**Vineyard field robot with an arm**

**Who needs it**
- A start-up that sells vine scouting and care. Its first two machines go to growers next season.
- Its technicians will keep developing the arm, so it must open and repair joint by joint.

**Volume and cost**
- Two a year.
- A premium product, but no money for tooling that only pays in series.

**In the vineyard**
- At most 1.65 m wide when driving along a row.
- Turns into the next row on a 3 m headland.
- 150 mm of ground clearance, lowered hitch excepted.
- At least 1 m/s; climbs 25 % on soft soil.
- Five hours of slow scouting on one charge.
- Rain, dust and mud; IP54 for everything live.

**On the road**
- Travels on a light trailer: at most 2.7 m long and 750 kg.

**Arm**
- Carries 10 kg at the tool flange.
- Reaches at least 1.15 m from shoulder to wrist.
- Tool face to ISO 9409-1-50-4-M6.
- Must pick and hold samples and see what it grips.

**Tools and instruments**
- Pulls trailed tools on two 16 mm category 0 pins, 610 mm apart.
- Lifts 800 N at the pins by at least 300 mm.
- Carries our soil analyser (220 x 160 x 150 mm, 4 kg), with its probe no more than 0.3 m above the soil.
- Knows its position and heading by satellite.

**Safety**
- Stops for people ahead, by a button on the machine and by radio.
- Wheels, arm and hitch hold still without power.

**Who makes it**
- A general machine builder with machining, sheet metal, welding and printing. Outside suppliers do castings, mouldings, forgings, gears, heat treatment, finishing and circuit boards.

# The design

**1. What the field asks of each wheel**

I plan on 600 kg and check the drives at the 750 kg limit.
- Climbing 25 % with a rolling resistance of 0.1 takes 750 x 9.81 x (0.243 + 0.097) = 2.5 kN, or 159 N m at each of four 508 mm tyres.
- A locked wheel that skids at a grip of 0.77 pushes 1.13 kN at the ground.
- A bump counts as twice the standing load of 1.47 kN.

**2. Four steered and driven wheels**

Fixed wheels with skid steering are simpler. But turning on the spot drags every tyre sideways: at 750 kg, a grip of 0.77, the 1,350 mm wheelbase and the 1,150 mm track, that needs about 275 N m per wheel, 1.7 times the climb, and it tears up the headland. So each wheel steers ±90°. Spinning on the spot needs only 50°.

Steering a standing tyre takes about 0.77 x 1.84 kN x 0.09 m = 128 N m. A 400 W motor gives 1.27 N m x 30 x 94/18 x 0.85 = 169 N m; I rate it at 165.

**3. Traction without a cable to the wheel**

A motor in the hub is shorter, but its leads would flex at every turn, down in the mud. I put the 1 kW motor on the steering axis, above the wheel. A 24:48 toothed belt, an upright shaft and a 30:1 bevel hub carry the power down. That gives 3.2 x 2 x 30 x 0.85 = 163 N m, rated 160, with 250 at the peak. The price is that steering rolls the belt round its small pulley, so the traction drive must follow the steering.

A crossed roller bearing, 90 x 210 x 25, carries the leg. Its seat and both motor pilots are milled in one set-up after welding, because the gears and belt depend on their position.

**4. A closed belly between the corners**

The 74 kg battery sits low in a folded 3 mm tub. An open tub twists easily, so decks and saddle close it, screwed down along their edges.

Struts of 60 x 60 x 6 in S355 run up inside the tub to the corners. On a bump the wheel acts 0.41 m outside the strut at its lower tie: 2.94 kN x 0.41 m / 19.6 cm³ = 62 MPa, plus about 14 MPa from the fore-and-aft offset.

Each corner unbolts at four M10. The skidding wheel turns this joint with 1.13 kN x 0.718 m = 810 N m. Two 10 mm dowels, 120 mm apart, take it at 6.8 kN each, so the screws need only clamp and hold the bump's bending.

**5. An arm that opens joint by joint**

A complete bought arm would save most work at two robots a year, but the technicians must be able to open and change the joints. So I design three joint sizes round bought 48 V motors, 100:1 strain wave gears and bearings.

| Axis | Needs | Rated / peak |
|---|---|---|
| Base, on a 25 % slope | 64 N m | 280 / 330 |
| Shoulder, arm level | 265 N m | 280 / 330 |
| Elbow | 109 N m | 140 / 150 |
| Wrists | under 20 N m | 50 / 56 |

The shoulder's figure is 10 kg x 9.81 x 1.33 m = 130 N m, plus about 135 from estimated link masses. The rated figures are the gears' permissible averages; what the motors bear continuously has yet to be worked out. The upper tube, 110 x 3 aluminium, sees 265 N m / 26.3 cm³ = 10 MPa.

Without current a pin drops into a star wheel on the rotor. The wheel sits in a friction clutch, so a catch at speed slips before it overloads the gear.

Sideways, the arm cannot tip the robot: 265 N m stands against 600 kg x 9.81 x 0.575 m = 3.4 kN m.

**6. A hitch for trailed tools**

Two 20 x 50 links in S355 splay out to the 610 mm pin spacing. All four wheels at their peak pull 4 x 250 / 0.254 = 3.9 kN. If one link takes it in line, its 90 mm crank bends it with 354 N m, or 106 MPa.

A winch lifts by rope. At the lower stop it gives 3.5 kN x 128 mm = 448 N m against about 386 for the load and the links. A rigid lift with a top link could carry mounted tools, but the brief asks only for trailed ones.

**7. Power, stops and leads**

- The 48 V, 150 Ah battery has its own fuse and a plug drawn by hand, which leaves every power lead dead.
- Machine button, radio stop and pendant stop are in series on a safety relay; the laser scanner has its own input. The drives ramp down, and after 0.5 s they lose torque and the brakes fall in.
- Pod leads run through an eye beside each corner. Leads between the decks lie in a duct under the arm's sweep.
- Arm power and data pass through the hollow joints. The camera's lead runs outside, with a coiled length each for base, shoulder and elbow and one for the wrists.
- Each 48 V stud on the front deck has a rubber boot or cap. Bare, the phase studs of the traction and steering motors would miss IP54 in their open pods, so each has a boot too, sized to its 10 or 8 mm.

**Making two a year**

- **Frame, pods, mast, hitch:** laser-cut and folded sheet with sawn tube, welded and powder coated. No tooling, and changes cost one new cut. Faces that must align are milled after welding.
- **Drive cases and hub carriers:** milled aluminium.
- **Joint housings and elbow shell:** sand-cast A356, then bored. A barrel with a side neck wastes most of a solid block.
- **Shafts, flanges, bushes:** turned. The steering gear and pinion are hobbed and hardened.
- **Arm caps:** printed in nylon powder; 14 a year pay for no mould.
- **Bought:** motors, hub gearboxes, wheels, slewing bearings, joint gears, battery, drives, arm controller, gripper, camera, winch and sensors.

**Assembly and service**

1. Weld, machine and coat the frame.
2. Build each corner: bearing, steering gear, drive case, traction motor, belt, lid, hub, cheeks, guards, steering motor, wheel.
3. Set the corners on their dowels and bolt them.
4. Fit hitch and winch, then the controller's cradles and the battery.
5. Add saddle, arm controller, decks, electronics and front unit.
6. Build the joints on the bench, setting each clutch with a shim. Mount the arm from its foot outward, threading its inner leads as it grows, then the mast.
7. Lay the other leads, boot the studs, prove the stop circuit and store the steering zeros.

A new belt means taking off wheel, guard, belt cover and one cheek, dropping the hub, then taking off the belt lid and the large pulley's lower flange. The battery charges in place; hoisting it out means removing decks and saddle, and the arm with them.

**Check against the brief**

- **Width 1.65 m:** met, 1,464 mm along the row. Turned wheels widen it to about 1.7 m, on the headland only.
- **Headland 3 m:** met without a tool in tow, 2.69 m swept about the middle, set by the front boom. With a tool in tow it depends on the tool's length, which the buyer must name.
- **Length 2.7 m:** met, 2.42 m with the hitch level.
- **Mass 750 kg:** to be weighed. The 600 kg I plan on is an estimate, and the built robot may well be heavier. Before release the parts' masses have to be added up, and the strut and dowel loads corrected to suit.
- **Clearance 150 mm:** met, 179 mm under the hubs.
- **Speed 1 m/s:** met, 1.33 m/s.
- **Slope 25 %:** not shown. At 750 kg, with no tool in tow, 159 N m against 160 leaves almost nothing spare, and the rolling resistance is a guess. It and the grip are to be measured on soft soil; more resistance calls for a higher belt ratio, for which the speed has room.
- **Five hours:** to be tested. 7.2 kWh at an estimated 1.1 kW is 6.5 hours.
- **10 kg at the flange:** not shown. With the load's centre at the flange the shoulder has 6 % in hand, but on estimated link masses. These and the motors' heat must be settled first; too much of either calls for a larger shoulder joint. The gripper itself holds only 5 kg.
- **Reach 1.15 m:** met, 1.18 m to the first wrist joint and 1.30 m to the last.
- **Tool face:** met, four M6 on 50 mm with a 31.5 mm recess and a 6 mm dowel hole.
- **Picking samples:** gripper and hand camera are provided; the hold on real samples is to be tested.
- **Hitch:** 16 mm pins 610 mm apart, 800 N and 317 mm of lift between the limit switches, met. Pulling at an angle is to be tested.
- **Soil analyser and probe:** met, in a box of 200 x 340 x 220 mm, probe at 264 mm.
- **Position and heading:** two satellite antennas; accuracy to be tested.
- **IP54:** missed as drawn, since the 230 V arm controller has vents and the computer stands under an open-sided hood. Before release the controller needs a closed IP54 case, and the hood must be closed to IP54 round the computer and the backs of its panel sockets. The cooling of both has to be worked out. The rest is to be tested.
- **Stops and holding:** provided on every axis, except that nothing keeps the hitch from rising; to be proved on the machine.
- **Arm opens joint by joint:** met; each joint unscrews and opens from both ends. Its stator and bearings are bonded in, so changing those takes heat or a new housing. Their repair stays open until the heat is tried on a joint or screwed rings replace the bond.
- **Cost:** not costed; quotes are needed, also for the patterns of the four castings.

Weak spots still to be mended: there are no springs, so a wheel can lift on rough ground; one pair of corners needs a rocking mount. The hitch lowers by weight alone, and its rope holds it only against falling; it needs a lock against rising. The arm's joints have no hard stops and rely on the controller; they need stops or safety-rated limits.

design.py (build123d, millimetres) builds the pieces and their assembly, and ends with product, the parts list, where each made piece names the folder of its shop programs. Its other words: bodies: what moves as one, the first standing still; joins: how the copies of a body hold; joints: a tree, each at 0 in the pose drawn; stops: copies that meet at the end of a range; loops: pins that close a linkage; couples: gears, screws, belts and cables; rolls: how it runs on the floor; cables: drawn only; order: each copy with the way it comes from, and how far; show: about six seconds of the product at work; along: threaded on before the wire is fixed; carries: the load of its use; yearly: how many are made in a year; spec: the ratings, loads, sizes and flows of such a product; drives: what moves each axis; tools: tool points with their payload. Part 1 of 5:

FILE: design.py
"""Field robot: four steered and driven wheels, a six-axis arm with gripper, a sensor mast and a rear hitch. The rear faces -y."""

import math
from collections import defaultdict
from functools import cache
from types import SimpleNamespace as Sizes

from build123d import *


# ---------------------------------------------------------------- sizes
PITCH = {3: 0.5, 4: 0.7, 5: 0.8, 6: 1, 8: 1.25, 10: 1.5, 12: 1.75}
CLEAR = {3: 3.4, 4: 4.5, 5: 5.5, 6: 6.6, 8: 9, 10: 11, 12: 13.5}
HEAD = {3: 5.5, 4: 7, 5: 8.5, 6: 10, 8: 13, 10: 16, 12: 18}
BEARINGS = {"6804": (20, 32, 7), "6805": (25, 37, 7)}
FIT, PRESS, SLIDE, LEAD, STRETCH = 0.06, 0.02, 0.03, 0.5, 0.98  # play of a pilot, grip of a press fit, play of a sliding seat, lead-in chamfer, free size of a rubber ring
KEY, KEY_L, KEY_SUNK = 6, 20, 3.5  # DIN 6885 keys
UP, DOWN, RIGHT, LEFT, FORE, AFT = (0, 0, 1), (0, 0, -1), (1, 0, 0), (-1, 0, 0), (0, 1, 0), (0, -1, 0)
ON, UNDER = (Align.CENTER, Align.CENTER, Align.MIN), (Align.CENTER, Align.CENTER, Align.MAX)


def ring(pcd, count, start=0):
    return [(pcd / 2 * math.cos(a), pcd / 2 * math.sin(a)) for a in (math.radians(start + 360 * k / count) for k in range(count))]


def grid(dx, dy, x=0, y=0):
    return [(x + a * dx / 2, y + b * dy / 2) for a in (-1, 1) for b in (-1, 1)]


def tan(degrees):
    return math.tan(math.radians(degrees))


# Corners. Their x runs outward from the steering axis, their z from the ground.
TRACK, WHEELBASE = 1150, 1350
TYRE_D, TYRE_W, LUGS, LUG_W, LUG_H, LUG_ANGLE = 508, 256, 20, 16, 17, 32
AXLE_Z = TYRE_D / 2
RIM_D, RIM_W, RIM_LIP, RIM_T, DISC_X, DISC_T = 254, 216, 14, 3, -42, 5
WHEEL_BOLTS, WHEEL_PILOT = ring(100, 4, 45), 60  # wheel face: 4 x M12 on 100
POD_Z, POD_T, FLOOR_T, POD_SKIN, POD_BEND, POD_X, POD_TOP, BAND_H = 653, 11, 15, 3, 4, -266, 780, 53
BAND_PATH = [(157, 0), (157, 43), (53, 142), (POD_X - POD_SKIN, 103)]
WALL_PATH = [(124, 0), (124, 45), (43, 115), (-215, 80), (POD_X + POD_T, 73.8)]
WALL_TOPS = [718, 718, 719, POD_TOP, POD_TOP]
SKIRT_PATH, SKIRT_T, SKIRT_H = [(124, 0), (124, 52), (52, 124), (-48, 124), (-175, 26), (-175, 0)], 2, 37.5
PAN_EDGE, PAN_POSTS, PAN_POST_D = [(148, 32), (52, 126), (-48, 126), (-160, 76), (-177, 26)], [(x, s * y) for x, y in ((140, 24), (-150, 68)) for s in (-1, 1)], 12
HEAD_W, HEAD_Z, HEAD_T, FACE_STOCK = 152, 660, 14, 1  # plates that bear on each other are faced after welding, and left bare
LOOM_EYE, LOOM_EYE_T, LOOM_EYE_X, LOOM_Z = 60, 5, POD_X - 10, 735
POD_DRAINS = [(-240, -45), (-240, 45)]
POD_BOLTS, POD_DOWELS = grid(120, 76, y=718), [(60, 718), (-60, 718)]  # the dowels locate the corner and carry the wheel's 810 N m, 6.8 kN each
DOWEL_FLOAT = 1  # the second dowel of each pair stands in a slot that points at the first, and floats so far either way
SLEW_BORE, SLEW_RACE, SLEW_D, SLEW_H = 90, 148, 210, 25  # crossed roller bearing RU148
SLEW_OUTER_BOLTS, SLEW_INNER_BOLTS, SLEW_SEAT, SLEW_RECESS, SLEW_RELIEF = ring(187, 12), ring(112, 12), 16.4, 4, 1
MODULE, GEAR_TEETH, PINION_TEETH, GEAR_W, BACKLASH = 2.5, 94, 18, 20, 0.12
GEAR_STEP, GEAR_FOOT, GEAR_HUB, GEAR_PILOT, GEAR_BORE = 1, 5, 160, 60, 48
PINION_BORE, PINION_HUB, PINION_W, PINION_L, PINION_RECESS, END_WASHER = 19, 36, 16, 36, 5.5, (CLEAR[6], 24, 2)
STEER_X = -MODULE * (GEAR_TEETH + PINION_TEETH) / 2
STEER_D, STEER_NECK, STEER_TOP, STEER_FLANGE, STEER_PILOT, STEER_BOLTS = 100, 845, 900, 112, 60, ring(130, 4, 45)
MOTOR_D, MOTOR_TOP, BRAKE_D, BRAKE_H, MOTOR_FLANGE, FLANGE_T, MOTOR_SHAFT, MOTOR_JOURNAL = 144, 802, 92, 28, 150, 10, 20, 25
MOTOR_PILOT, MOTOR_BOLTS = 130, ring(165, 4, 45)  # IEC flange FF165: 4 x M10
CASE_TOP = POD_Z - FLOOR_T + SLEW_RECESS - SLEW_H - GEAR_W
PAN_Z, PINION_Z = POD_Z - FLOOR_T - SKIRT_H, CASE_TOP + GEAR_FOOT
CASE_Z, CASE_IN, CASE_OUT, CASE_W, CASE_ROOF, CHEEK_T = 556, -262, 65, 178, 585, 8
SHAFT_X, SHAFT_D, SHAFT_FOOT, SHAFT_Z, SHAFT_COLLAR = -199, 22, 19, 344, 545
BELT_PITCH, BELT_W, PULLEY_TEETH, PULLEY_Z, PULLEY_W, PULLEY_HUB = 5, 15, (24, 48), 559, 22, 14  # HTD 5M
POCKET_R, BELT_BACK = (38, 47), 1.7
PULLEY_RIM, PULLEY_FLANGE_T, PULLEY_BOLTS = 3, 3, ring(54, 3, 30)  # the large pulley's lower flange is screwed on after the belt
ROLLER_AT, ROLLER_D, ROLLER_W, ROLLER_CORE, ROLLER_H, ROLLER_THROW = (-80, 22), 32, 18, 20, 24, 3  # sets the belt from 583.7 to 586.5
ROLLER_BOLT, ROLLER_FLATS, ROLLER_HEX_H = (ROLLER_AT[0] + ROLLER_THROW, ROLLER_AT[1]), 22, 4.2
CASE_BOLTS = [(47, 578), (-7, 585), (-64, 578), (-243, 580)]
CARRIER_BOLTS = [(-181, 452), (-207, 447), (-181, 396), (-207, 389)]
# The cheek toward the robot's middle aligns the hub and carries the camber moment on dowels; the other is only screwed on. Case and carrier suit either hand
CASE_DOWELS, CARRIER_DOWELS, LEG_DOWEL = [(-220, 576), (-95, 576)], [(-195, 459), (-195, 383)], (10, 20)
CARRIER_Z, CARRIER_H, CARRIER_W, CARRIER_BORE, NECK_PILOT, NECK_BOLTS = 372, 96, 60, 25, 44, grid(34, 84)
ARCH = [(-50, CASE_Z), (-128, 513), (-163, 440)]
CHEEK_EDGE = [(CASE_IN, 520), (-224, 478), (-224, 368)]
GUARD_T, HUB_BACK = 3, -223
GUARD_KNEE, GUARD_HEEL = Vector(CASE_IN - GUARD_T, 358), Vector(HUB_BACK - GUARD_T, 222)
GUARD_PATH = [(GUARD_KNEE.X, CASE_TOP), *[tuple(GUARD_KNEE + (GUARD_HEEL - GUARD_KNEE) * t)[:2] for t in (0, 0.65, 1)], (GUARD_HEEL.X, 184)]
GUARD_HALF = [94, 94, 94, 56, 34]
GUARD_TOP_BOLTS, GUARD_LOW_BOLTS = [(-45, 576), (45, 576)], [(-24, 200), (24, 200)]
WING_SEAM, WING_HOLES = 2, [(-234, 468), (-234, 385)]
LID_T, LID_SCREWS, CORD_D, CORD_OUT, CORD_GROOVE = 3, grid(100, 124, x=-185), 2, 5, (3, 1.5)  # a lid on an O-ring shuts the belt's pocket
SHROUD_D, SHROUD_WALL, SHROUD_SEAT, SHROUD_HOLE, WEEP_D, WEEP_Z = 45, 2, 8, 52, 4, 8  # a tube leads the shaft from the lid into the carrier
LID_Z, SHROUD_Z = CASE_Z - LID_T, CARRIER_Z + CARRIER_H - SHROUD_SEAT
COVER_PATH, COVER_T, COVER_BOLTS = [(CASE_OUT, LID_Z), (-60, LID_Z), (-125, 526), (-165, 472)], 2, grid(55, 140, x=-7.5)

# Frame, in the robot's coordinates
TUB_Z, TUB_T, TUB_HALF, TUB_END, LEAN, KNEE_Z, END_TOP, DECK_Z, DECK_HALF, BAY = 272, 3, 162.5, 618, 15, 450, 400, 600, 245, 440
END_T, PLATE_T, BULKHEAD_T, DECK_T, CAP_T, RAIL_W, RAIL_T = 12, 8, 5, 5, 8, 26, 12
STRUT, STRUT_WALL, STRUT_TOP, STRUT_Y, STRUT_FOOT = 60, 6, 774, 683, TUB_Z + TUB_T + PLATE_T
HEAD_X = TRACK / 2 + POD_X - HEAD_T
END_BOLTS = grid(238, 85, y=335)
DECK_SCREW_X, REAR_DECK, FRONT_DECK = 232, (-470, -87), (137, BAY)
DECK_SCREWS, CROSS_L, CROSS_W, CROSS_PITCH, LEDGE_W, LEDGE_LAP, LEDGE_EDGE = 5, 380, 24, 80, 36, 6, 14  # the decks close the tub against twist, screwed along all four edges
TUB_DRAINS = [(0, y) for y in (-490, 0, 490)] + grid(280, 830)
BATTERY, BATTERY_BOLTS, BATTERY_RUNNER, BATTERY_EYES = (300, 640, 230), grid(240, 560), 8, (-200, 200)  # charged in place; unplugged, it is hoisted out by its eyes once decks and saddle are off
LOOM_D, LEAD_D, BOX_WAYS, RACK_WAY, RACK_WAY_D = 40, 20, [(-50, 560), (0, 580)], (-59, -38), 30  # cable ways
DUCT, DUCT_AT, DUCT_WALL, DUCT_BOLTS = (50, 196, 35), (47, 19), 1.5, [(0, -75), (0, 75)]
TIE_W, TIE_T, POWER_D, SIGNAL_D, COAX_D = 4.8, 1.2, 11, 5, 3  # cable ties; battery, signal and camera leads
POST, POST_Z, POST_TOP, ROOF, ROOF_Y, ROOF_T = 40, 450, 975, (185, 250), 545, 5
CONTROLLER, CONTROLLER_AT = (268, 475, 423), (-385, 105, 262)
CRADLE_T, CRADLE_W, CRADLE_YS, CRADLE_BOLT_ZS, CRADLE_FEET = 8, 50, (-65, 275), (490, 560), (-300, -480)
PENDANT, PENDANT_AT, BEZEL, BUTTONS_X, DOOR = (46, 340, 245), (70, 497), 14, 137, 22
SEAM, LID_DEEP = 1.2, 4  # the groove between a bought case and its lid


def tub_x(z):
    """Half the width of the tub's sloping sides."""
    return TUB_HALF + (z - TUB_Z) * tan(LEAN)


TUB_SIDE = tub_x(KNEE_Z)

# Mast
MAST, MAST_LEAN, MAST_X, FOOT_T, MAST_BOLTS = 30, 33, 232, 6, [(240, -40), (240, 40)]
SHELF_Z, SHELF_HALF, SHELF_T, SHELF_YS, SHELF_DEEP = 1066, 76, 4, (-865, -467), 74
ANTENNA_D, ANTENNA_THREAD, ANTENNA_PITCH, REAR_ANTENNA_Y, FRONT_ANTENNA_Y = 126, 15.875, 2.309, -840, 520  # 5/8-11 UNC
STEM_D, REAR_STEM, FRONT_STEM, STEM_THREAD = 30, 32, 110, 16
ANTENNA_FOOT, ANTENNA_FOOT_BOLTS, SHELF_HOLE, SHELF_HOLE_D = (36, 84, 6), [(0, 28), (0, 54)], (-540, -18), 8
MAST_TIES = {1: (32, 195, 235), -1: (240,)}  # along the right and the left leg

# Hitch. A link's u runs back from its pivot, its w outward.
PIVOT_Y, PIVOT_Z, HITCH_RISE, LINK_X, LINK_T, LINK_H = -570, 324, 18.5, 205, 20, 50  # one link bears the peak pull, 3.9 kN at 30 degrees off line, with 170 MPa
STOP_U, HITCH_SWING, TAIL_L, TAIL_H = 60, 21.5, 80, 84  # a second shoulder screw ends the swing either side of level, in a slot of the link's tail
BAR_U, EYE_U, EYE_OUT, EYE_D, BAR, LINK_BEND = 268, 475, 100, 60, 40, 30
LINK_PATH = [(-TAIL_L, 0), (-30, 0), (20, 0), (308, 0), *[(u, EYE_OUT - LINK_T / 2) for u in (412, EYE_U - EYE_D / 2, EYE_U + EYE_D / 2)]]
PIN_D, BUSH_D, PIN_L = 16, 22, 100  # category 0 pins; with no top link the hitch takes trailed tools
EYE_SEAT, EYE_PILOT, EYE_W, BALL_D, BALL_W, BALL_BAND, BALL_TILT = 44, 20, 26, 34, 28, 18, 15  # category 0 ball sockets, welded into the links
BOSS_H, BOSS_GAP, BUSH_FLANGE, SHOULDER_L = 40, 4, 3, 25  # the links float 1 either way, which takes up the error of both weldments
WINCH_AT, WINCH_BOLTS, DRUM_D, DRUM_W = (0, -505, 505), grid(170, 70), 70, 120
WINCH_HEAD_X, TOW_XS, CLIP_Z, CLIP_D, PIN_TIPS, ROPE_BUSH_D = 122, (62, 92), 10, 3, (34, 66), 16

# Front unit
BOX_HALF, BOX_YS, BOX_ZS, BOX_T, SIDE_T, BOOM_Y, BOOM_Z, BOOM, BOOM_L, PROBE_L = 100, (560, 900), (420, 640), 2, 6, 970, 530, 35, 355, 185
LID_BOLTS, PORT_Y, PORT_D = grid(160, BOX_YS[1] - BOX_YS[0] - 36, y=sum(BOX_YS) / 2), 630, 30
BAR_TIE, POST_TIE = -72, 706  # they hold the scanner's leads on the boom's bar and the antenna post

# Electronics
RACK_Y, RACK_HALF, RACK_DEEP, RACK_H, RACK_T, RACK_FOOT, RACK_BOLTS = -303, 173, 180, 131, 2, 22, grid(324, 208)
SOCKETS, SOCKET_BOLT = [(-85 + 55 * k, 82) for k in range(5)], 31
BRIDGE_Y, BRIDGE_DEEP, BRIDGE_H, BRIDGE_HALF, BRIDGE_CROWN, BRIDGE_FACE, BRIDGE_T, SPACER_H = -355, 90, 128, 171, 109, 34, 3, 20
BRIDGE_BOLTS, STOP_D = grid(286, 40), 22
TAB, TAB_T = 14, 4
# Bought boxes on two M4 screws: length, width, height, and where each stands (x, y, turn) on its plate
DRIVE = (110, 32, 85)
DRIVE_X, REAR_DRIVES, FRONT_DRIVES = 200, (-365, -205), (215, 365)
REAR_UNITS = {"Servo drive": (DRIVE, [(s * DRIVE_X, y, 90) for s in (-1, 1) for y in REAR_DRIVES]),
              "Computer": ((190, 150, 70), [(20, RACK_Y, 0)]),
              "Winch drive": ((90, 50, 35), [(105, -160, 0)]),
              "Safety relay": ((150, 24, 80), [(-70, -135, 0)])}
FRONT_UNITS = {"Servo drive": (DRIVE, [(s * DRIVE_X, y, 90) for s in (-1, 1) for y in FRONT_DRIVES]),
               "Isolator": ((64, 64, 50), [(125, 383, 0)]),
               "Main fuse": ((100, 34, 35), [(5, 398, 0)]),
               "Control fuse": ((60, 24, 30), [(-45, 353, 0)]),
               "Charging socket": ((48, 37, 16), [(45, 350, 0)]),
               "Contactor": ((60, 55, 60), [(-120, 388, 0)]),
               "Distributor": ((170, 70, 35), [(-75, 290, 0)]),
               "Converter": ((160, 66, 40), [(-75, 193, 0)]),
               "Vehicle controller": ((110, 70, 45), [(105, 195, 0)])}
SADDLE_UNITS, EARTH_AT = {"Inverter": ((180, 200, 80), [(-85, 25, 90)])}, (-222, -50)
RACK_UNITS = {"Inertial unit": ((56, 40, 22), [(82, -66, 0)]), "Router": ((110, 70, 48), [(50, 20, 0)])}
SHELF_UNITS = {"Radio": ((100, 34, 128), [(-2, -722, 0)]), "Receiver": ((115, 110, 52), [(0, -560, -90)])}
ROOF_UNITS = {"Patch antenna": ((34, 24, 14), [(-20, 80, 90), (20, 80, -90)])}
BOX_UNITS = {"Soil analyser": ((220, 160, 150), [(0, 740, 90)])}
BRIDGE_UNITS = {"Remote stop": ((40, 30, 32), [(0, 0, 0)])}
UNITS = {**REAR_UNITS, **FRONT_UNITS, **SADDLE_UNITS, **RACK_UNITS, **SHELF_UNITS, **ROOF_UNITS, **BOX_UNITS, **BRIDGE_UNITS}
SIDE_SOCKETS = {"Inertial unit": 1, "Radio": 1, "Receiver": 3, "Patch antenna": 1, "Remote stop": 1, "Inverter": 3}
SOCKET_COLUMNS = {"Servo drive": 5, "Winch drive": 5, "Safety relay": 8, "Distributor": 7}
BATTERY_WAY, BATTERY_WAY_D, BATTERY_PLUG_D, BATTERY_SOCKET_H, BATTERY_THREAD, BATTERY_PLUG_TOP, POLE_PITCH = (100, 282), 64, 56, 40, 16, 660, 26
BATTERY_TOP = TUB_Z + TUB_T + BATTERY[2]
REAR_LOOMS, FRONT_LOOMS = [(20, -165)], [BATTERY_WAY]
STUD_D, STUD_H, BOOTED = 14, 8, ("Isolator", "Main fuse", "Control fuse", "Contactor", "Distributor")

# Arm
ARM_X, ARM_Y, ARM_Z = 152, 25, 708
SHOULDER_H, UPPER_ARM, FOREARM, ELBOW_STEP, TOOL_L = 127.3, 612, 572, 127.8, 92.2
SWING, UPPER_RISE, FORE_RISE, WRIST_RISE, WRIST_TURN = 18, 128.5, -20.5, 53, 15
FOOT_D, FOOT_FLANGE, FOOT_BOLTS, FOOT_DOWELS = 190, 12, ring(170, 4, 45), ring(170, 2)  # 4 x M8 and two 8 mm dowels on 170
PEDESTAL_D, PEDESTAL_WALL, PEDESTAL_T, SADDLE_T, SADDLE_W = 140, 5, 14, 10, 220
SADDLE_BOLTS = [(s * DECK_SCREW_X, ARM_Y + y) for s in (-1, 1) for y in (-98, 98)]
TOOL_D, TOOL_BOLTS, TOOL_RECESS, TOOL_DOWEL = 63, ring(50, 4, 45), 31.5, 25  # ISO 9409-1-50-4-M6
UPPER_TUBE, FORE_TUBE, TUBE_WALL, TUBE_LAP, CONE_L, COLLAR_L, BAND_W = 110, 80, 3, 25, 40, 8, 7
TUBE_PLAY, CLOCK_PIN = 0.4, (4, 6)  # drawn tube is bonded on with 0.2 of epoxy all round; a pin in a notch clocks each end
PEDESTAL_TIE, NECK_TIE, UPPER_TIES, COAX_TIE = 655, 80, (110, 310), 114  # where the camera's lead is tied: pedestal, base, upper arm and forearm
# Sealed round sockets in the foot and the tool flange, with their angled plugs: thread, pitch and length of stud and nose, the collar between them, and the plug's body
FOOT_PLUG = Sizes(stud=(16, 1.5, 10), nose=(17, 1, 8), collar=(20, 4), d=22, reach=34, tail=35)
TOOL_PLUG = Sizes(stud=(8, 1, 7), nose=(8, 1, 6), collar=(10, 2.5), d=11, reach=13, tail=16)
FOOT_NICHE, FOOT_PORT_Y, FOOT_PORT_Z, TOOL_PORT_Y, TOOL_PORT_Z, TOOL_SPOT = (36, 25, 5.5), 68, 12.5, -41, -15.5, 12
TOOL_ROOM_D, TOOL_ROOM_Z, TOOL_FUSE, TOOL_FUSE_AT = 36, -21.5, (8.5, 4, 8), (-4, 3)
LATCH_BOLTS, STUDS, LATCH_H, LATCH_NOTCH = ring(26, 2), (10, 6), 12, 5
COLLAR, GAP, WEB, PLATE_H, POSTS, BOARD_T, STAR_T, SLOT_W, CAP_WALL = 4, 1, 9, 5, (20, 8), 1.6, 2.5, 14, 2.5
SPACER_T, WASHER_T, FACING_T, WAVE_H, CLIP_T, CLUTCH_W, SHAFT_FLAT = 2.5, 1.5, 1, 3.5, 1.2, 5, 0.8  # the brake's slip clutch
SHIM_T, SHIM_DS = 1, {20: 28, 25: 35}  # DIN 988, picked from 0.5 to 1.5 to set the slip torque on the bench; 0.1 changes it by 5 %
TUBE_FLOOR, LIP_SEAL_Z, LIP_SEAL_W, GUIDE_L, GUIDE_SEAT, LINER_L, LINER_T = 6, 8, 4, 9, 12, 6, 1.5  # in the output flange: the sensor tube's stop and the shaft's seal; the tube's bush, and the liners of its mouths
CLIP_GROOVES, CLIP_GROOVE_W = {20: 19, 25: 23.9}, 1.3  # DIN 471
DISC_H, DISC_GAP, RING_H, RING_GAP, RING_SCREW, DOG_D = 3, 3, 10, 2, 7.5, 2  # the code disc under the board, the magnet ring over it
HEAT_BLOCK, HEAT_BOLTS, PAD_T = (10, 20, 17), [(0, -6), (0, 6)], 2.5
# Keyed plugs that lie flat on the board, from the middle of their pins: the socket's mouth, and the end of the mated plug
PLUGS = {"XT30": Sizes(poles=2, pitch=5, hole=1.9, w=10.2, h=5.2, mouth=13, l=24, amps=15), "MR30": Sizes(poles=3, pitch=3.5, hole=1.9, w=12, h=5.2, mouth=13, l=24, amps=15),
         "MR60": Sizes(poles=3, pitch=6, hole=3, w=21, h=8.2, mouth=17, l=32, amps=30)}
# Upright plugs: width, depth, and height as mated and of the socket alone. The bus has JST GH and the brake's 48 V has JST PH, so that neither lead fits the other's socket
SIGNAL_PLUG, BRAKE_PLUG = (5.8, 4.2, 7.3, 4.2), (8, 5, 8.6, 6.6)
INNER_PLUG, OUTER_PLUG, INNER_BUS, OUTER_BUS, ARM_AMPS = (-22, -9), (-11, 21), (-31, 12), (19, 12), 25


def joint(name, **sizes):
    """One size of arm joint. Its z runs from the output to the cap, its x along the neck. The inside is"""
    j = Sizes(name=name, **sizes)
    j.socket_d, j.top, j.end = j.neck_d - 10, j.neck_d / 2 + 6, COLLAR + GAP - j.out
    j.seat, j.floor = j.end + j.gear_l, j.top - PLATE_H - sum(POSTS) - BOARD_T
    j.stator_z, j.board_z = j.seat + WEB + 1, j.floor + PLATE_H + POSTS[0]
    j.journal, j.race_d, j.race_w = BEARINGS[j.bearing]
    j.race_seat, j.plate_z, j.board_top = j.race_d + SLIDE, j.floor + PLATE_H, j.board_z + BOARD_T
    j.front_z, j.rear_z = j.seat + WEB - j.race_w, j.plate_z - 2 - j.race_w
    j.clutch_z = j.rear_z + j.race_w + SPACER_T
    j.star_z = j.clutch_z + WASHER_T + FACING_T
    j.clip_z = j.star_z + STAR_T + FACING_T + WASHER_T + WAVE_H + SHIM_T
    j.end_d, j.rotor_z, j.shaft_top = j.gear_d + 6, j.stator_z + j.winding, j.board_z - DISC_GAP
    j.nose, j.lip_seal_d, j.tube_bore, j.tube_seat, j.guide = j.journal - 1, j.journal + 7, j.tube - 4, j.tube - 2, j.tube - 1
    j.posts, j.gear_bolts, j.out_bolts = ring(j.chamber - 10, 3, 60), ring(j.gear_pcd, 12, 15), ring(j.out_pcd, 12, 15)
    j.star_r, j.slot_x, j.board_d = j.journal / 2 + 10, j.stator_d / 2 + 4, j.chamber - 2
    j.latch, j.latch_way = (Rot(0, 0, 30) * Pos(0, r) for r in (j.star_r + 6, (j.board_d - LATCH_NOTCH) / 2 + 0.5))
    j.brake_plug = tuple(round(v) for v in (j.latch_way * Pos(12, -5)).position)[:2]
    j.lead_x = j.stator_d / 2 - 3 - j.wire
    j.notch_x, j.heat_blocks = j.lead_x - 2 * j.wire, [(j.bridge_x, y) for y in j.heat_ys]
    return j


# The gears are hat-type units of the SHG-2SO series, sizes 32, 25 and 17: 142 x 44, 110 x 37 and 80 x 32.5, with that series' bolt circles
# torque: the joint's most; rated: the gear's permissible average; amps: the motor's peak; winding: the height of its end turns
# spring: newtons on the brake's clutch. At a friction of 0.25 it holds 425, 190 and 70 N m at the joint, 1.6 times the loaded arm or more; at 0.45 it still slips under the gear's momentary peak (841, 369, 143)
LARGE = joint("Large", d=150, neck_d=140, neck=88, out=88, socket=14, rim=10, cap=16, chamber=138, m=5, out_m=5, gear_d=142, gear_l=44, gear_pcd=132, gear_screw=40, cup=82,
              out_d=110, out_pcd=100, out_pilot=50, stator_d=94, stator_l=56, winding=6, rotor_d=56, bearing="6805", tube=16, torque=330, rated=280, speed=120, amps=21, spring=560, spring_t=1.6,
              plug="MR60", plug_at=(-36, -43), wire=3, bridge_x=-12, heat_ys=(-33, -53.5))
MIDDLE = joint("Middle", d=118, neck_d=110, neck=70, out=72, socket=12, rim=7, cap=16, chamber=106, m=4, out_m=4, gear_d=110, gear_l=37, gear_pcd=102, gear_screw=30, cup=64,
               out_d=85, out_pcd=77, out_pilot=40, stator_d=76, stator_l=40, winding=6, rotor_d=45, bearing="6805", tube=16, torque=150, rated=140, speed=180, amps=15, spring=250, spring_t=1.2,
               plug="MR30", plug_at=(-31, -28), wire=2.6, bridge_x=-8, heat_ys=(-34,))
SMALL = joint("Small", d=90, neck_d=84, neck=53.7, out=62, socket=10, rim=6, cap=14, chamber=80, m=3, out_m=3, gear_d=80, gear_l=32.5, gear_pcd=74, gear_screw=25, cup=44,
              out_d=60, out_pcd=54, out_pilot=34, stator_d=60, stator_l=24, winding=4, rotor_d=35, bearing="6804", tube=14, torque=56, rated=50, speed=180, amps=6, spring=110, spring_t=0.8,
              plug="MR30", plug_at=(-25, -22.5), wire=1.8, bridge_x=-7, heat_ys=())
GEAR_RATIO = 100
SEAL_LIP, GASKET_T, GASKET_GAP = 0.8, 2, 1.4  # the lip is pressed back by 14 %, the foam squeezed by 30 %
SHELL = Sizes(d=MIDDLE.d, neck_d=SMALL.neck_d, neck=MIDDLE.neck + COLLAR_L, end=MIDDLE.out - ELBOW_STEP, end_d=MIDDLE.d, top=SMALL.top, bore=96, mouth=86, way=50)
UPPER_TUBE_L = UPPER_ARM - LARGE.neck - CONE_L - MIDDLE.neck - COLLAR_L
FORE_TUBE_L = FOREARM - SHELL.neck - SMALL.neck - COLLAR_L
BRACKET_T, STALK_W, STALK_TIE, CAMERA_OUT, CAMERA_TILT, CAMERA_LEG, CAMERA_BOLTS = 4, 32, 90, 140, 30, 40, (-22.5, 22.5)  # the camera leans toward the fingers
KNUCKLE_AT, KNUCKLE_TEETH, LINK_AT, FINGER_LINK, FINGER_OPEN = (12.5, 70), 20, (32, 63), 57, 42


# ---------------------------------------------------------------- features
def facing(point, way):
    """A place whose z points along way."""
    return Plane(origin=point, z_dir=way).location


def at_z(points, z, way=UP):
    return [facing((x, y, z), way) for x, y in points]


def outline(points, r=0, plane=Plane.XY):
    """A sketch through points, its corners rounded by r or by a point's third number."""
    with BuildSketch() as sketch:
        Polygon(*[p[:2] for p in points], align=None)
        for p in points:
            if radius := p[2] if len(p) > 2 else r:
                fillet(sketch.vertices().sort_by_distance(p[:2])[0], radius)
    return plane * sketch.sketch


def section(points, r=0):
    """Half the section (radius, z) of a round piece."""
    return outline(points, r, Plane.XZ)


def mirrored(half):
    return [*half, *[(-p[0], *p[1:]) for p in reversed(half)]]


def bore(d, depth, places):
    with Locations(*places):
        Cylinder(d / 2, depth, align=UNDER, mode=Mode.SUBTRACT)


def tapped(m, depth, places):
    """Blind threads: the tap drill goes two pitches deeper and ends in its point."""
    core, deep = (m - PITCH[m]) / 2, depth + 2 * PITCH[m]
    with BuildPart() as hole:
        revolve(section([(0, 0), (m / 2, 0), (m / 2, -depth), (core, -depth), (core, -deep), (0, -deep - core / tan(59))]), Axis.Z)
    with Locations(*places):
        add(hole.part, mode=Mode.SUBTRACT)


def led_in(d, depth, places):
    """Seats with a lead-in."""
    with BuildPart() as seat:
        revolve(section([(0, 0), (d / 2 + LEAD, 0), (d / 2, -LEAD), (d / 2, -depth), (0, -depth)]), Axis.Z)
    with Locations(*places):
        add(seat.part, mode=Mode.SUBTRACT)


def reamed(d, depth, places):
    """Blind holes that end in the drill's point."""
    with BuildPart() as hole:
        revolve(section([(0, 0), (d / 2, 0), (d / 2, -depth), (0, -depth - d / 2 / tan(59))]), Axis.Z)
    with Locations(*places):
        add(hole.part, mode=Mode.SUBTRACT)


def countersunk(m, depth, places):
    with BuildPart() as hole:
        revolve(section([(0, 1), (1.12 * m + 1, 1), (CLEAR[m] / 2, CLEAR[m] / 2 - 1.12 * m), (CLEAR[m] / 2, -depth), (0, -depth)]), Axis.Z)
    with Locations(*places):
        add(hole.part, mode=Mode.SUBTRACT)


def dowel_slot(d, pair):
    """The ends of the middle line of the slot for a pair's second dowel, and its width."""
    first, second = map(Vector, pair)
    way = (second - first).normalized() * DOWEL_FLOAT
    return tuple(second - way)[:2], tuple(second + way)[:2], d + SLIDE


def dowel_seats(d, pairs, plane=Plane.XY):
    """A sketch of a round hole and a slot for each pair of dowels."""
    with BuildSketch() as seats:
        for pair in pairs:
            start, _, width = dowel_slot(d, pair)
            with Locations(pair[0]):
                Circle(width / 2)
            SlotCenterPoint(pair[1], start, width)
    return plane * seats.sketch


def keyway(d, length, z, deep=KEY - KEY_SUNK + 0.3):
    """The keyway of a hub, toward +x."""
    with Locations((0, 0, z)):
        Box(d / 2 + deep, KEY, length, align=(Align.MIN, Align.CENTER, Align.MIN), mode=Mode.SUBTRACT)


def key_on(d, z, mode=Mode.ADD):
    """A round-ended key on a shaft, toward +x, or its seat."""
    with BuildSketch(Plane.YZ.offset(d / 2 - KEY_SUNK)) as slot:
        with Locations((0, z)):
            SlotOverall(KEY_L, KEY - PRESS * (mode == Mode.SUBTRACT), rotation=90)
    extrude(slot.sketch, KEY, mode=mode)


def folded(path, spans, t, r, plane=Plane.XY):
    """Sheet of thickness t on the left of path, bent at radius r. spans: how far it reaches along the plane's normal at each point."""
    points = [Vector(*p) for p in path]
    ways = [(b - a).normalized() for a, b in zip(points, points[1:])]
    turns = [0, *(math.degrees(math.atan2(a.cross(b).Z, a.dot(b))) for a, b in zip(ways, ways[1:])), 0]
    radii = [r + t if turn > 0 else -r for turn in turns]
    backs = [radius * tan(turn / 2) if abs(turn) > 0.5 else 0 for radius, turn in zip(radii, turns)]
    with BuildPart() as sheet:
        first = 0
        for k in range(1, len(points)):
            if backs[k] == 0 and k < len(ways):
                continue
            way, start = ways[first], points[first]
            left, stations = Vector(0, 0, 1).cross(way), [(p - start).dot(way) for p in points[first:k + 1]]
            stations[0], stations[-1] = backs[first], stations[-1] - backs[k]
            edges = list(zip(stations, spans[first:k + 1]))
            leg = [(s, lo) for s, (lo, hi) in edges] + [(s, hi) for s, (lo, hi) in reversed(edges)]
            extrude(outline(leg, plane=Plane(start, way, -left)), t, dir=left)
            if backs[k]:
                end, (lo, hi) = start + way * stations[-1], spans[k]
                edge = outline([(0, lo), (t, lo), (t, hi), (0, hi)], plane=Plane(end, left, way))
                revolve(edge, Axis(end + left * radii[k], (0, 0, math.copysign(1, turns[k]))), abs(turns[k]))
            first = k
    return plane * sheet.part


def even(half, count):
    return [(-half, half)] * count


def sawn(side, wall, length, start=(0, 0), end=(0, 0)):
    """Square tube along z. start and end: mitre and bevel of the two cuts."""
    with BuildPart() as tube:
        with BuildSketch(Plane.XY.offset(-2 * side)):
            RectangleRounded(side, side, 1.5 * wall)
            RectangleRounded(side - 2 * wall, side - 2 * wall, wall / 2, mode=Mode.SUBTRACT)
        extrude(amount=length + 4 * side)
        split(bisect_by=Plane((0, 0, 0), z_dir=(-tan(start[0]), -tan(start[1]), 1)), keep=Keep.TOP)
        split(bisect_by=Plane((0, 0, length), z_dir=(-tan(end[0]), -tan(end[1]), 1)), keep=Keep.BOTTOM)
    return tube.part


def sleeve(inside, outside, length):
    with BuildPart() as part:
        Cylinder(outside / 2, length, align=ON)
        Hole(inside / 2)
    return part.part


def involute(teeth, module=MODULE):
    """The outline of a 20 degree spur gear with a tooth on +x."""
    pitch = module * teeth / 2
    base, root, tip = pitch * math.cos(math.radians(20)), pitch - 1.25 * module, pitch + module
    inv = lambda r: math.tan(a := math.acos(min(base / r, 1))) - a
    half = lambda r: (math.pi * module / 2 - BACKLASH) / (2 * pitch) + inv(pitch) - inv(r)
    spot = lambda r, a: (r * math.cos(a), r * math.sin(a))
    foot, step = max(base, root), 2 * math.pi / teeth
    with BuildSketch() as gap:
        with BuildLine():
            for a, side in ((0, 1), (step, -1)):
                ThreePointArc(*[spot(r, a + side * half(r)) for r in (foot, (foot + tip) / 2, tip)])
                if foot > root:
                    Line(spot(root, a + side * half(foot)), spot(foot, a + side * half(foot)))
            Line(spot(root, half(foot)), spot(root, step - half(foot)))
            Polyline(spot(tip, half(tip)), spot(tip + module, step / 2), spot(tip, step - half(tip)))
        make_face()
        fillet([v for v in gap.vertices() if math.hypot(v.X, v.Y) < root + 0.01], module * (0.5 if foot > root else 0.3))
    with BuildSketch() as wheel:
        Circle(tip - 0.01)
        with PolarLocations(0, teeth):
            add(gap.sketch, mode=Mode.SUBTRACT)
    return wheel.sketch


def unit_bolts(units):
    """The two screws of each bought box on a plate."""
    return [(x + u, y + v) for size, spots in units.values() for x, y, turn in spots for u, v in ring(size[0] + TAB, 2, turn)]


# ---------------------------------------------------------------- standard parts
def make_screw(standard, m, length):
    with BuildPart() as screw:
        tip = [(0, -length), (m / 2 - 0.4, -length), (m / 2, 0.4 - length)]
        if standard == "ISO4762":
            top, head = m, [(m / 2, 0), (HEAD[m] / 2, 0), (HEAD[m] / 2, 0.9 * m), (0.45 * HEAD[m], m)]
        elif standard == "ISO7380":
            top, head = 0.55 * m, [(m / 2, 0), (0.875 * m, 0), (0.875 * m, 0.1 * m), (0.7 * m, 0.38 * m), (0.4 * m, 0.55 * m)]
        elif standard == "ISO10642":
            top, head = 0, [(m / 2, -0.62 * m), (1.12 * m, 0)]
        else:
            top, head = 0, [(m / 2, 0)]
        revolve(section([*tip, *head, (0, top)]), Axis.Z)
        with BuildSketch(Plane.XY.offset(top)):
            RegularPolygon({"ISO4017": 0.75, "ISO4762": 0.4, "ISO4026": 0.25}.get(standard, 0.31) * m, 6, major_radius=False)
        if standard == "ISO4017":
            extrude(amount=0.625 * m)
        else:
            extrude(amount=-0.45 * m, mode=Mode.SUBTRACT)
    return screw.part


def make_nut(m, flats, height):
    with BuildPart() as nut:
        with BuildSketch():
            RegularPolygon(flats / 2, 6, major_radius=False)
            Circle(m / 2, mode=Mode.SUBTRACT)
        extrude(amount=height)
    return nut.part


def make_inner_ring(name):
    d, outside, width = BEARINGS[name]
    return sleeve(d, d + 0.32 * (outside - d), width)


def make_outer_ring(name):
    d, outside, width = BEARINGS[name]
    with BuildPart() as race:
        shield, land = (d + 0.32 * (outside - d)) / 2 + 0.03, outside / 2 - 0.16 * (outside - d)
        revolve(section([(shield, 0.3), (land, 0.3), (land, 0), (outside / 2, 0), (outside / 2, width), (land, width), (land, width - 0.3), (shield, width - 0.3)]), Axis.Z)
    return race.part


def make_key():
    with BuildPart() as key:
        key_on(2 * KEY_SUNK, 0)
    return key.part


def make_dowel(d, length):
    with BuildPart() as dowel:
        Cylinder(d / 2, length, align=ON)
        chamfer(dowel.edges().filter_by(GeomType.CIRCLE), LEAD)
    return dowel.part


def make_grommet(hole, wall, barb=3, lead=None):
    """lead: the cable on which a sealing grommet closes."""
    with BuildPart() as grommet:
        r, way = hole / 2, lead / 2 if lead else hole / 2 - 3
        revolve(section([(way, -2), (r + barb, -2), (r + barb, 0), (r, 0), (r, wall), (r + 3, wall), (r + 3, wall + 2), (way, wall + 2)]), Axis.Z)
    return grommet.part


def make_tie(width, depth, r, leads, d):
    """A cable tie round a bar with corners of radius r, and round the leads that lie side by side on its +y face."""
    with BuildPart() as tie:
        for grow, mode in ((TIE_T, Mode.ADD), (0, Mode.SUBTRACT)):
            with BuildSketch() as loop:
                if 2 * r < width:
                    RectangleRounded(width + 2 * grow, depth + 2 * grow, r + grow)
                else:
                    Circle(r + grow)
                with Locations((0, depth / 2)):
                    RectangleRounded(leads * d + 1 + 2 * grow, 2 * (min(d, depth) + grow), d / 2 - 0.1 + grow)
            extrude(loop.sketch, TIE_W / 2, both=True, mode=mode)
        with Locations((width / 2 + TIE_T / 2, 0)):
            Box(5, 3, TIE_W + 2, align=(Align.MIN, Align.CENTER, Align.CENTER))
    return tie.part


# ---------------------------------------------------------------- wheel (z is its axle)
def make_tyre():
    bead, half, crown = RIM_D / 2, TYRE_W / 2, TYRE_D / 2
    across = lambda points: [*points, *[(p[0], -p[1], *p[2:]) for p in reversed(points)]]
    carcass = across([(bead, RIM_W / 2), (bead + RIM_LIP + 2, RIM_W / 2), (180, half + 1, 60), (crown - LUG_H - 13, half - 16, 26), (crown - LUG_H, 45)])
    crest = [(crown - LUG_H - 5, -4), (crown, -4), (crown, 20), (crown, 45), (crown - 4, 76), (crown - 11, 104), (crown - 21, half - 9), (crown - 38, half - 3), (195, half - 1), (195, half - 16),
             (crown - LUG_H - 19, half - 28), (crown - LUG_H - 5, 45)]
    air = across([(bead - 5, RIM_W / 2 - 10), (bead + RIM_LIP + 2, RIM_W / 2 - 10), (180, half - 10), (194, half - 19), (crown - LUG_H - 25, half - 30), (crown - LUG_H - 9, 45)])
    slant, lugs = math.radians(LUG_ANGLE), []
    flank = [(math.sqrt(r ** 2 - (abs(z - half / 2) * math.tan(slant) + LUG_W / 2) ** 2), (z - half / 2) / math.cos(slant)) for r, z in crest]
    for side in (1, -1):
        with BuildPart() as lug:
            plane = Plane((0, 0, side * half / 2), RIGHT, (0, -side * math.cos(slant), math.sin(slant)))
            extrude(outline(flank, plane=plane), LUG_W / 2, both=True)
        lugs += [lug.part.rotate(Axis.Z, 360 / LUGS * (k + side / 4)) for k in range(LUGS)]
    with BuildPart() as tyre:
        revolve(section(carcass), Axis.Z)
        add(lugs)
        revolve(section(air), Axis.Z, mode=Mode.SUBTRACT)
    return tyre.part


def make_rim():
    seat, half, well = RIM_D / 2, RIM_W / 2, RIM_D / 2 - 17
    bed = [(seat + RIM_LIP, -half), (seat, -half), (seat, 22 - half), (well, 42 - half), (well, half - 62), (seat, half - 30), (seat, half), (seat + RIM_LIP, half)]
    back = [(seat + RIM_LIP, half + 5), (seat - RIM_T, half + 5, 5), (seat - RIM_T, half - 29), (well - RIM_T, half - 61), (well - RIM_T, DISC_X + 30), (72, DISC_X + DISC_T),
            (WHEEL_PILOT / 2 + 0.1, DISC_X + DISC_T), (WHEEL_PILOT / 2 + 0.1, DISC_X), (74, DISC_X), (well - RIM_T, DISC_X + 24), (well - RIM_T, 41 - half),
            (seat - RIM_T, 21 - half), (seat - RIM_T, -half - 5, 5), (seat + RIM_LIP, -half - 5)]
    with BuildPart() as rim:
        revolve(section(bed + back), Axis.Z)
        bore(CLEAR[12], DISC_T, at_z(WHEEL_BOLTS, DISC_X + DISC_T))
        with Locations(Plane((well, 0, 50), z_dir=(-1, 0, 1))):
            Cylinder(4, 26, align=ON)  # valve
    return rim.part


# ---------------------------------------------------------------- hub gearbox (on the steering axis, at the height of the axle)
HUB_SHAFT, HUB_FLANGE_T, NECK_H = 50, 24, CARRIER_Z - AXLE_Z


def make_hub_gearbox():
    nose = DISC_X - HUB_FLANGE_T - 1
    with BuildPart() as case:
        revolve(outline([(HUB_BACK, 0), (HUB_BACK, 75, 4), (-178, 75, 8), (-178, 48), (-165, 48), (-165, 56, 2), (nose, 56, 3), (nose, 0)]), Axis.X)
        with BuildSketch(Plane.XY.offset(40)):
            with Locations((SHAFT_X, 0)):
                RectangleRounded(52, 112, 8)
        extrude(amount=NECK_H - 40)
        with Locations((SHAFT_X, 0, NECK_H)):
            Cylinder((NECK_PILOT - FIT) / 2, 3, align=ON)
        bore(HUB_SHAFT + FIT, nose - HUB_BACK - 8, [facing((nose, 0, 0), RIGHT)])
        bore(30 + FIT, 53.05, [Pos(SHAFT_X, 0, NECK_H + 3)])
        bore(18, NECK_H, [Pos(SHAFT_X, 0, NECK_H)])
        bore(10, 20, [Pos(SHAFT_X + x, y, NECK_H) for x, y in NECK_BOLTS])
        bore(6, 16, [facing((HUB_BACK, y, z - AXLE_Z), LEFT) for y, z in GUARD_LOW_BOLTS])
    return case.part


def make_hub_flange():
    with BuildPart() as hub:
        back = DISC_X - HUB_FLANGE_T
        revolve(section([(0, HUB_BACK + 8.1), (HUB_SHAFT / 2, HUB_BACK + 8.1), (HUB_SHAFT / 2, back), (66, back), (66, DISC_X), (WHEEL_PILOT / 2, DISC_X), (WHEEL_PILOT / 2, DISC_X + 10), (WHEEL_PILOT / 2 - 3, DISC_X + 13), (0, DISC_X + 13)]), Axis.Z)
        bore(12, HUB_FLANGE_T, at_z(WHEEL_BOLTS, DISC_X))
    return hub.part


def make_hub_input():
    with BuildPart() as quill:
        with Locations((0, 0, NECK_H)):
            Cylinder(15, 50, align=UNDER)
            Cylinder(8, NECK_H - HUB_SHAFT / 2 - 1, align=UNDER)
        bore(SHAFT_FOOT, CARRIER_Z - SHAFT_Z + 1, [Pos(0, 0, NECK_H)])
        keyway(SHAFT_FOOT, CARRIER_Z - SHAFT_Z, SHAFT_Z - AXLE_Z)
    return quill.part


# ---------------------------------------------------------------- leg (on the steering axis, at the ground)
def make_drive_case():
    race_d, race_w = BEARINGS["6804"][1:]
    with BuildPart() as case:
        with Locations((CASE_IN, 0, CASE_Z)):
            Box(CASE_OUT - CASE_IN, CASE_W, CASE_TOP - CASE_Z, align=(Align.MIN, Align.CENTER, Align.MIN))
        extrude(belt_hull(*POCKET_R, CASE_Z), CASE_ROOF - CASE_Z, mode=Mode.SUBTRACT)
        extrude(cord_line(CORD_GROOVE[0] / 2) - cord_line(-CORD_GROOVE[0] / 2), CORD_GROOVE[1], mode=Mode.SUBTRACT)
        Hole(GEAR_PILOT / 2, 2 * CASE_TOP)
        led_in(race_d + SLIDE, race_w + LEAD, at_z([(SHAFT_X, 0)], CASE_ROOF, DOWN))  # the outer ring slides in, and is bonded where it settles
        bore(race_d - 5, race_w + 1.5, at_z([(SHAFT_X, 0)], CASE_ROOF, DOWN))
        tapped(8, 16, at_z([*SLEW_INNER_BOLTS, ROLLER_BOLT], CASE_TOP))
        tapped(10, 20, cheek_screws(CASE_BOLTS, CASE_W / 2))
        dowel_holes(CASE_DOWELS)
        tapped(6, 13, at_z(COVER_BOLTS + LID_SCREWS, CASE_Z, DOWN) + [facing((CASE_IN, y, z), LEFT) for y, z in GUARD_TOP_BOLTS])
    return case.part


def belt_hull(r0, r1, z):
    """The outline round both pulleys."""
    sine = (r1 - r0) / -SHAFT_X
    touch = lambda x, r, side: (x + r * sine, side * r * math.sqrt(1 - sine ** 2))
    with BuildSketch(Plane.XY.offset(z)) as hull:
        with BuildLine():
            for side in (1, -1):
                Line(touch(0, r0, side), touch(SHAFT_X, r1, side))
            ThreePointArc(touch(0, r0, 1), (r0, 0), touch(0, r0, -1))
            ThreePointArc(touch(SHAFT_X, r1, 1), (SHAFT_X - r1, 0), touch(SHAFT_X, r1, -1))
        make_face()
    return hull.sketch


def cord_line(more=0):
    """What the middle of the lid's O-ring encloses."""
    return belt_hull(*(r + CORD_OUT + more for r in POCKET_R), CASE_Z)


def make_lid_cord():  # drawn free: the lid squeezes it by a quarter
    path = cord_line().wire().moved(Pos(0, 0, CORD_GROOVE[1] - CORD_D / 2))
    with BuildPart() as cord:
        with BuildSketch(Plane(path @ 0, z_dir=path % 0)):
            Circle(CORD_D / 2)
        sweep(path=path)
    return cord.part


def make_belt_lid():  # unscrewed, it slides down the shroud and bares the tension roller
    with BuildPart() as lid:
        extrude(outline([(x, s * (CASE_W / 2 - 0.5)) for x, s in ((CASE_IN + 1, -1), (CASE_OUT, -1), (CASE_OUT, 1), (CASE_IN + 1, 1))], 3), LID_T)
        bore(CLEAR[6], LID_T, at_z(COVER_BOLTS + LID_SCREWS, LID_T))
        bore(SHROUD_HOLE, LID_T, at_z([(SHAFT_X, 0)], LID_T))
    return lid.part


SHROUD_L = CASE_Z + 2 - SHROUD_Z


def make_shaft_shroud():
    return sleeve(SHROUD_D - 2 * SHROUD_WALL, SHROUD_D, SHROUD_L)


def cheek_screws(points, y, sides=(-1, 1)):
    return [facing((x, s * y, z), (0, s, 0)) for s in sides for x, z in points]


def dowel_holes(points):
    reamed(LEG_DOWEL[0] - PRESS, LEG_DOWEL[1] - CHEEK_T + 1, cheek_screws(points, CASE_W / 2))

def make_hub_carrier():
    with BuildPart() as carrier:
        with Locations((SHAFT_X, 0, CARRIER_Z)):
            Box(CARRIER_W, CASE_W, CARRIER_H, align=ON)
        bore(CARRIER_BORE, CARRIER_H, at_z([(SHAFT_X, 0)], CARRIER_Z, DOWN))
        bore(NECK_PILOT, 4, at_z([(SHAFT_X, 0)], CARRIER_Z, DOWN))
        led_in(SHROUD_D + 0.3, SHROUD_SEAT, at_z([(SHAFT_X, 0)], CARRIER_Z + CARRIER_H))
        bore(WEEP_D, CARRIER_W / 2, [facing((SHAFT_X - CARRIER_W / 2, 0, CARRIER_Z + WEEP_Z), LEFT)])
        bore(CLEAR[10], CARRIER_H, at_z([(SHAFT_X + x, y) for x, y in NECK_BOLTS], CARRIER_Z, DOWN))
        tapped(10, 20, cheek_screws(CARRIER_BOLTS, CASE_W / 2))
        dowel_holes(CARRIER_DOWELS)
    return carrier.part


def make_cheek(dowelled=True):  # its faces on case and carrier are left bare
    with BuildPart() as cheek:
        with BuildSketch(Plane.XZ) as face:
            with BuildLine():
                Polyline(ARCH[0], (CASE_OUT, CASE_Z), (CASE_OUT, CASE_TOP), (CASE_IN, CASE_TOP), *CHEEK_EDGE, (ARCH[2][0], 378), ARCH[2])
                ThreePointArc(*ARCH)
            make_face()
            fillet(face.vertices().group_by(Axis.Y)[1] + face.vertices().group_by(Axis.X)[-1], 6)
            with Locations(*CASE_BOLTS, *CARRIER_BOLTS):
                Circle(CLEAR[10] / 2, mode=Mode.SUBTRACT)
            if dowelled:
                add(dowel_seats(LEG_DOWEL[0], [CASE_DOWELS, CARRIER_DOWELS]), mode=Mode.SUBTRACT)
        extrude(amount=CHEEK_T / 2, both=True)
    return cheek.part


def make_leg_guard():
    with BuildPart() as guard:
        add(folded(GUARD_PATH, [(-h, h) for h in GUARD_HALF], GUARD_T, 4, Plane.XZ))
        bore(CLEAR[6], GUARD_T, guard_screws())
    return guard.part


def guard_screws():
    return [facing((x - GUARD_T, y, z), LEFT) for x, bolts in ((CASE_IN, GUARD_TOP_BOLTS), (HUB_BACK, GUARD_LOW_BOLTS)) for y, z in bolts]


WING_EDGE = [(x - 1, z - 1) for x, z in CHEEK_EDGE]


def make_guard_wing():
    with BuildPart() as wing:
        extrude(outline([(GUARD_KNEE.X, WING_EDGE[0][1]), *WING_EDGE, (GUARD_KNEE.X, GUARD_KNEE.Y + WING_SEAM)], plane=Plane.XZ), GUARD_T / 2, both=True)
        bore(5, GUARD_T, cheek_screws(WING_HOLES, GUARD_T / 2, [1]))
    return wing.part


def make_lower_wing():
    with BuildPart() as wing:
        x, z = WING_EDGE[-1]
        extrude(outline([(x, z - WING_SEAM), (-186, z + 3), (-186, 298, 4), GUARD_PATH[2], GUARD_PATH[1]], plane=Plane.XZ), GUARD_T / 2, both=True)
    return wing.part


def make_belt_cover():
    with BuildPart() as cover:
        add(folded(COVER_PATH, even(CASE_W / 2 - 0.5, 4), COVER_T, 3, Plane.XZ))
        bore(CLEAR[6], COVER_T, at_z(COVER_BOLTS, LID_Z))
    return cover.part


SHAFT_TOP, JOURNAL = CASE_ROOF + BEARINGS["6804"][2], MOTOR_SHAFT + 0.012  # k5
SHAFT_KEYS = [(SHAFT_FOOT, SHAFT_Z + 14), (MOTOR_SHAFT, SHAFT_COLLAR + 20)]
SHAFT_SECTION = [(0, SHAFT_Z), ((SHAFT_FOOT - 0.02) / 2 - LEAD, SHAFT_Z), ((SHAFT_FOOT - 0.02) / 2, SHAFT_Z + LEAD), ((SHAFT_FOOT - 0.02) / 2, CARRIER_Z), (SHAFT_D / 2, CARRIER_Z), (SHAFT_D / 2, SHAFT_COLLAR),
                 (JOURNAL / 2, SHAFT_COLLAR), (JOURNAL / 2, SHAFT_TOP - LEAD), (MOTOR_SHAFT / 2 - LEAD, SHAFT_TOP), (0, SHAFT_TOP)]


def make_upright_shaft():
    with BuildPart() as shaft:
        revolve(section(SHAFT_SECTION), Axis.Z)
        for d, z in SHAFT_KEYS:
            key_on(d, z, Mode.SUBTRACT)
    return shaft.part


def spacer_sizes(bearing, length):
    """A ring that bears on a bearing's inner ring only: bore, outside, length."""
    d = BEARINGS[bearing][0]
    return d + 0.1, d + 3.5, length


PULLEY_SPACER = spacer_sizes("6804", CASE_ROOF - PULLEY_Z - PULLEY_W)


def pulley_r(teeth):
    return teeth * BELT_PITCH / 2 / math.pi - 0.57


def make_pulley(teeth):
    r, large = pulley_r(teeth), teeth == max(PULLEY_TEETH)
    low = PULLEY_FLANGE_T * large
    with BuildPart() as pulley:
        with BuildSketch(Plane.XY.offset(low)):
            Circle(r)
            with PolarLocations(r - 0.5, teeth):
                Circle(1.5, mode=Mode.SUBTRACT)
        extrude(amount=PULLEY_W - low)
        with Locations((0, 0, PULLEY_W - 1), *([] if large else [(0, 0, 1)])):
            Cylinder(r + PULLEY_RIM, 2)
        with Locations((0, 0, low)):
            Cylinder(18, PULLEY_HUB + low, align=UNDER)
        if large:
            bore(3, 10, at_z(PULLEY_BOLTS, low, DOWN))
        Hole((MOTOR_SHAFT + 0.02) / 2)
        keyway(MOTOR_SHAFT, PULLEY_W + PULLEY_HUB, -PULLEY_HUB)
        bore(6, 18, [facing((0, 18, -PULLEY_HUB / 2), FORE)])
    return pulley.part


def make_pulley_flange():  # the belt's lower edge runs on it
    with BuildPart() as flange:
        add(sleeve(36.4, 2 * round(pulley_r(max(PULLEY_TEETH)) + PULLEY_RIM), PULLEY_FLANGE_T))
        countersunk(3, PULLEY_FLANGE_T, at_z(PULLEY_BOLTS, 0, DOWN))
    return flange.part


def belt_line(out):
    """The belt's way round the small pulley, behind the roller and round the large pulley; out: how far outside the pulleys' tips."""
    small, large = map(pulley_r, PULLEY_TEETH)
    wheels = [(Vector(0, 0), small + out), (Vector(ROLLER_AT), out - BELT_BACK - ROLLER_D / 2), (Vector(SHAFT_X, 0), large + out)]
    spans = []
    for (a, ra), (b, rb) in zip(wheels, wheels[1:] + wheels[:1]):
        normal = (b - a).normalized().rotate(Axis.Z, -math.degrees(math.acos((ra - rb) / (b - a).length)))
        spans.append((a + normal * ra, b + normal * rb))
    with BuildSketch() as loop:
        with BuildLine():
            for (start, end), (after, _) in zip(spans, spans[1:] + spans[:1]):
                Line(start, end)
                TangentArc(end, after, tangent=end - start)
        make_face()
    return loop.sketch


def make_belt():  # drawn without its teeth
    with BuildPart() as belt:
        extrude(belt_line(BELT_BACK), BELT_W / 2, both=True)
        extrude(belt_line(0), BELT_W / 2, both=True, mode=Mode.SUBTRACT)
    return belt.part


def make_roller_core():
    """A ring spanner turns it by the hexagon in the pocket's mouth and pushes the roller into the belt; the screw, reached through the spanner, then clamps it."""
    with BuildPart() as core:
        Cylinder(ROLLER_CORE / 2, ROLLER_H, align=ON)
        with BuildSketch():
            RegularPolygon(ROLLER_FLATS / 2, 6, major_radius=False)
        extrude(amount=-ROLLER_HEX_H)
        revolve(section([(ROLLER_CORE / 2, 7.5), (ROLLER_CORE / 2 + 2, 9.5), (ROLLER_CORE / 2, 11.5)]), Axis.Z)
        bore(8.4, ROLLER_H, [Pos(ROLLER_THROW, 0, ROLLER_H)])
        bore(14.5, ROLLER_HEX_H, [Pos(ROLLER_THROW, 0)])
    return core.part


def make_tension_roller():
    with BuildPart() as roller:
        r = (ROLLER_CORE + FIT) / 2
        revolve(section([(r, 0.5), (ROLLER_D / 2, 0.5), (ROLLER_D / 2, 0.5 + ROLLER_W), (r, 0.5 + ROLLER_W), (r, 11.55), (r + 2.05, 9.5), (r, 7.45)]), Axis.Z)
    return roller.part


# ---------------------------------------------------------------- steering
def gear_section():
    tip, hole, hub = MODULE * (GEAR_TEETH + 2) / 2, GEAR_BORE / 2, GEAR_HUB / 2
    low, high, land = (GEAR_PILOT - FIT) / 2, (SLEW_BORE - FIT) / 2, SLEW_RACE / 2 - 4
    return [(hole, -4), (low - LEAD, -4), (low, LEAD - 4), (low, 0), (hub - LEAD, 0), (hub, LEAD), (hub, GEAR_FOOT), (tip, GEAR_FOOT), (tip, GEAR_W - GEAR_STEP), (land, GEAR_W - GEAR_STEP), (land, GEAR_W),
            (high, GEAR_W), (high, GEAR_W + 4 - LEAD), (high - LEAD, GEAR_W + 4), (hole + LEAD, GEAR_W + 4), (hole, GEAR_W + 4 - LEAD)]


def make_steering_gear():
    with BuildPart() as gear:
        revolve(section(gear_section()), Axis.Z)
        extrude(involute(GEAR_TEETH), 2 * GEAR_W, both=True, mode=Mode.INTERSECT)
        bore(CLEAR[8], GEAR_W, at_z(SLEW_INNER_BOLTS, GEAR_W))
    return gear.part


def pinion_section():
    tip, hole, hub, recess = MODULE * (PINION_TEETH + 2) / 2, PINION_BORE / 2, PINION_HUB / 2, END_WASHER[1] / 2 + 1
    return [(recess, 0), (tip, 0), (tip, PINION_W), (hub, PINION_W), (hub, PINION_L - LEAD), (hub - LEAD, PINION_L), (hole + LEAD, PINION_L), (hole, PINION_L - LEAD), (hole, PINION_RECESS), (recess, PINION_RECESS)]


def make_steering_pinion():  # an end screw draws it against the shaft's shoulder
    with BuildPart() as pinion:
        revolve(section(pinion_section()), Axis.Z)
        extrude(involute(PINION_TEETH), PINION_L, both=True, mode=Mode.INTERSECT)
        keyway(PINION_BORE, PINION_L, 0)
    return pinion.part


def make_gear_pan():  # with the skirt it shuts the gears and their grease in
    with BuildPart() as pan:
        extrude(outline([*PAN_EDGE, *[(x, -y) for x, y in reversed(PAN_EDGE)]], 6), -SKIRT_T)
        bore(GEAR_HUB + 4, SKIRT_T, [Pos()])
    return pan.part


def make_pan_post():
    with BuildPart() as post:
        Cylinder(PAN_POST_D / 2, SKIRT_H, align=ON)
        tapped(6, 14, [Pos(0, 0, SKIRT_H)])
    return post.part


def make_pan_wiper():  # drawn free: its edge rubs on the gear's hub
    return sleeve(GEAR_HUB - 0.6, GEAR_HUB + 24, 1)


def make_slewing_outer():  # the rollers are drawn as a ridge on the inner ring
    with BuildPart() as race:
        add(sleeve(SLEW_RACE + FIT, SLEW_D, SLEW_H))
        bore(CLEAR[8], SLEW_H, at_z(SLEW_OUTER_BOLTS, 0, DOWN))
        bore(HEAD[8] + 1, SLEW_H - SLEW_SEAT, at_z(SLEW_OUTER_BOLTS, 0, DOWN))
        revolve(section([(SLEW_RACE / 2, 5.95), (SLEW_RACE / 2 + 6.55, 12.5), (SLEW_RACE / 2, 19.05)]), Axis.Z, mode=Mode.SUBTRACT)
    return race.part


def make_slewing_inner():
    with BuildPart() as race:
        r = SLEW_RACE / 2
        revolve(section([(SLEW_BORE / 2, 0), (r, 0), (r, 6.02), (r + 6.48, 12.5), (r, 18.98), (r, SLEW_H), (SLEW_BORE / 2, SLEW_H)]), Axis.Z)
        bore(CLEAR[8], SLEW_H, at_z(SLEW_INNER_BOLTS, SLEW_H))
        bore(HEAD[8] + 1, SLEW_H - SLEW_SEAT, at_z(SLEW_INNER_BOLTS, SLEW_H))
    return race.part
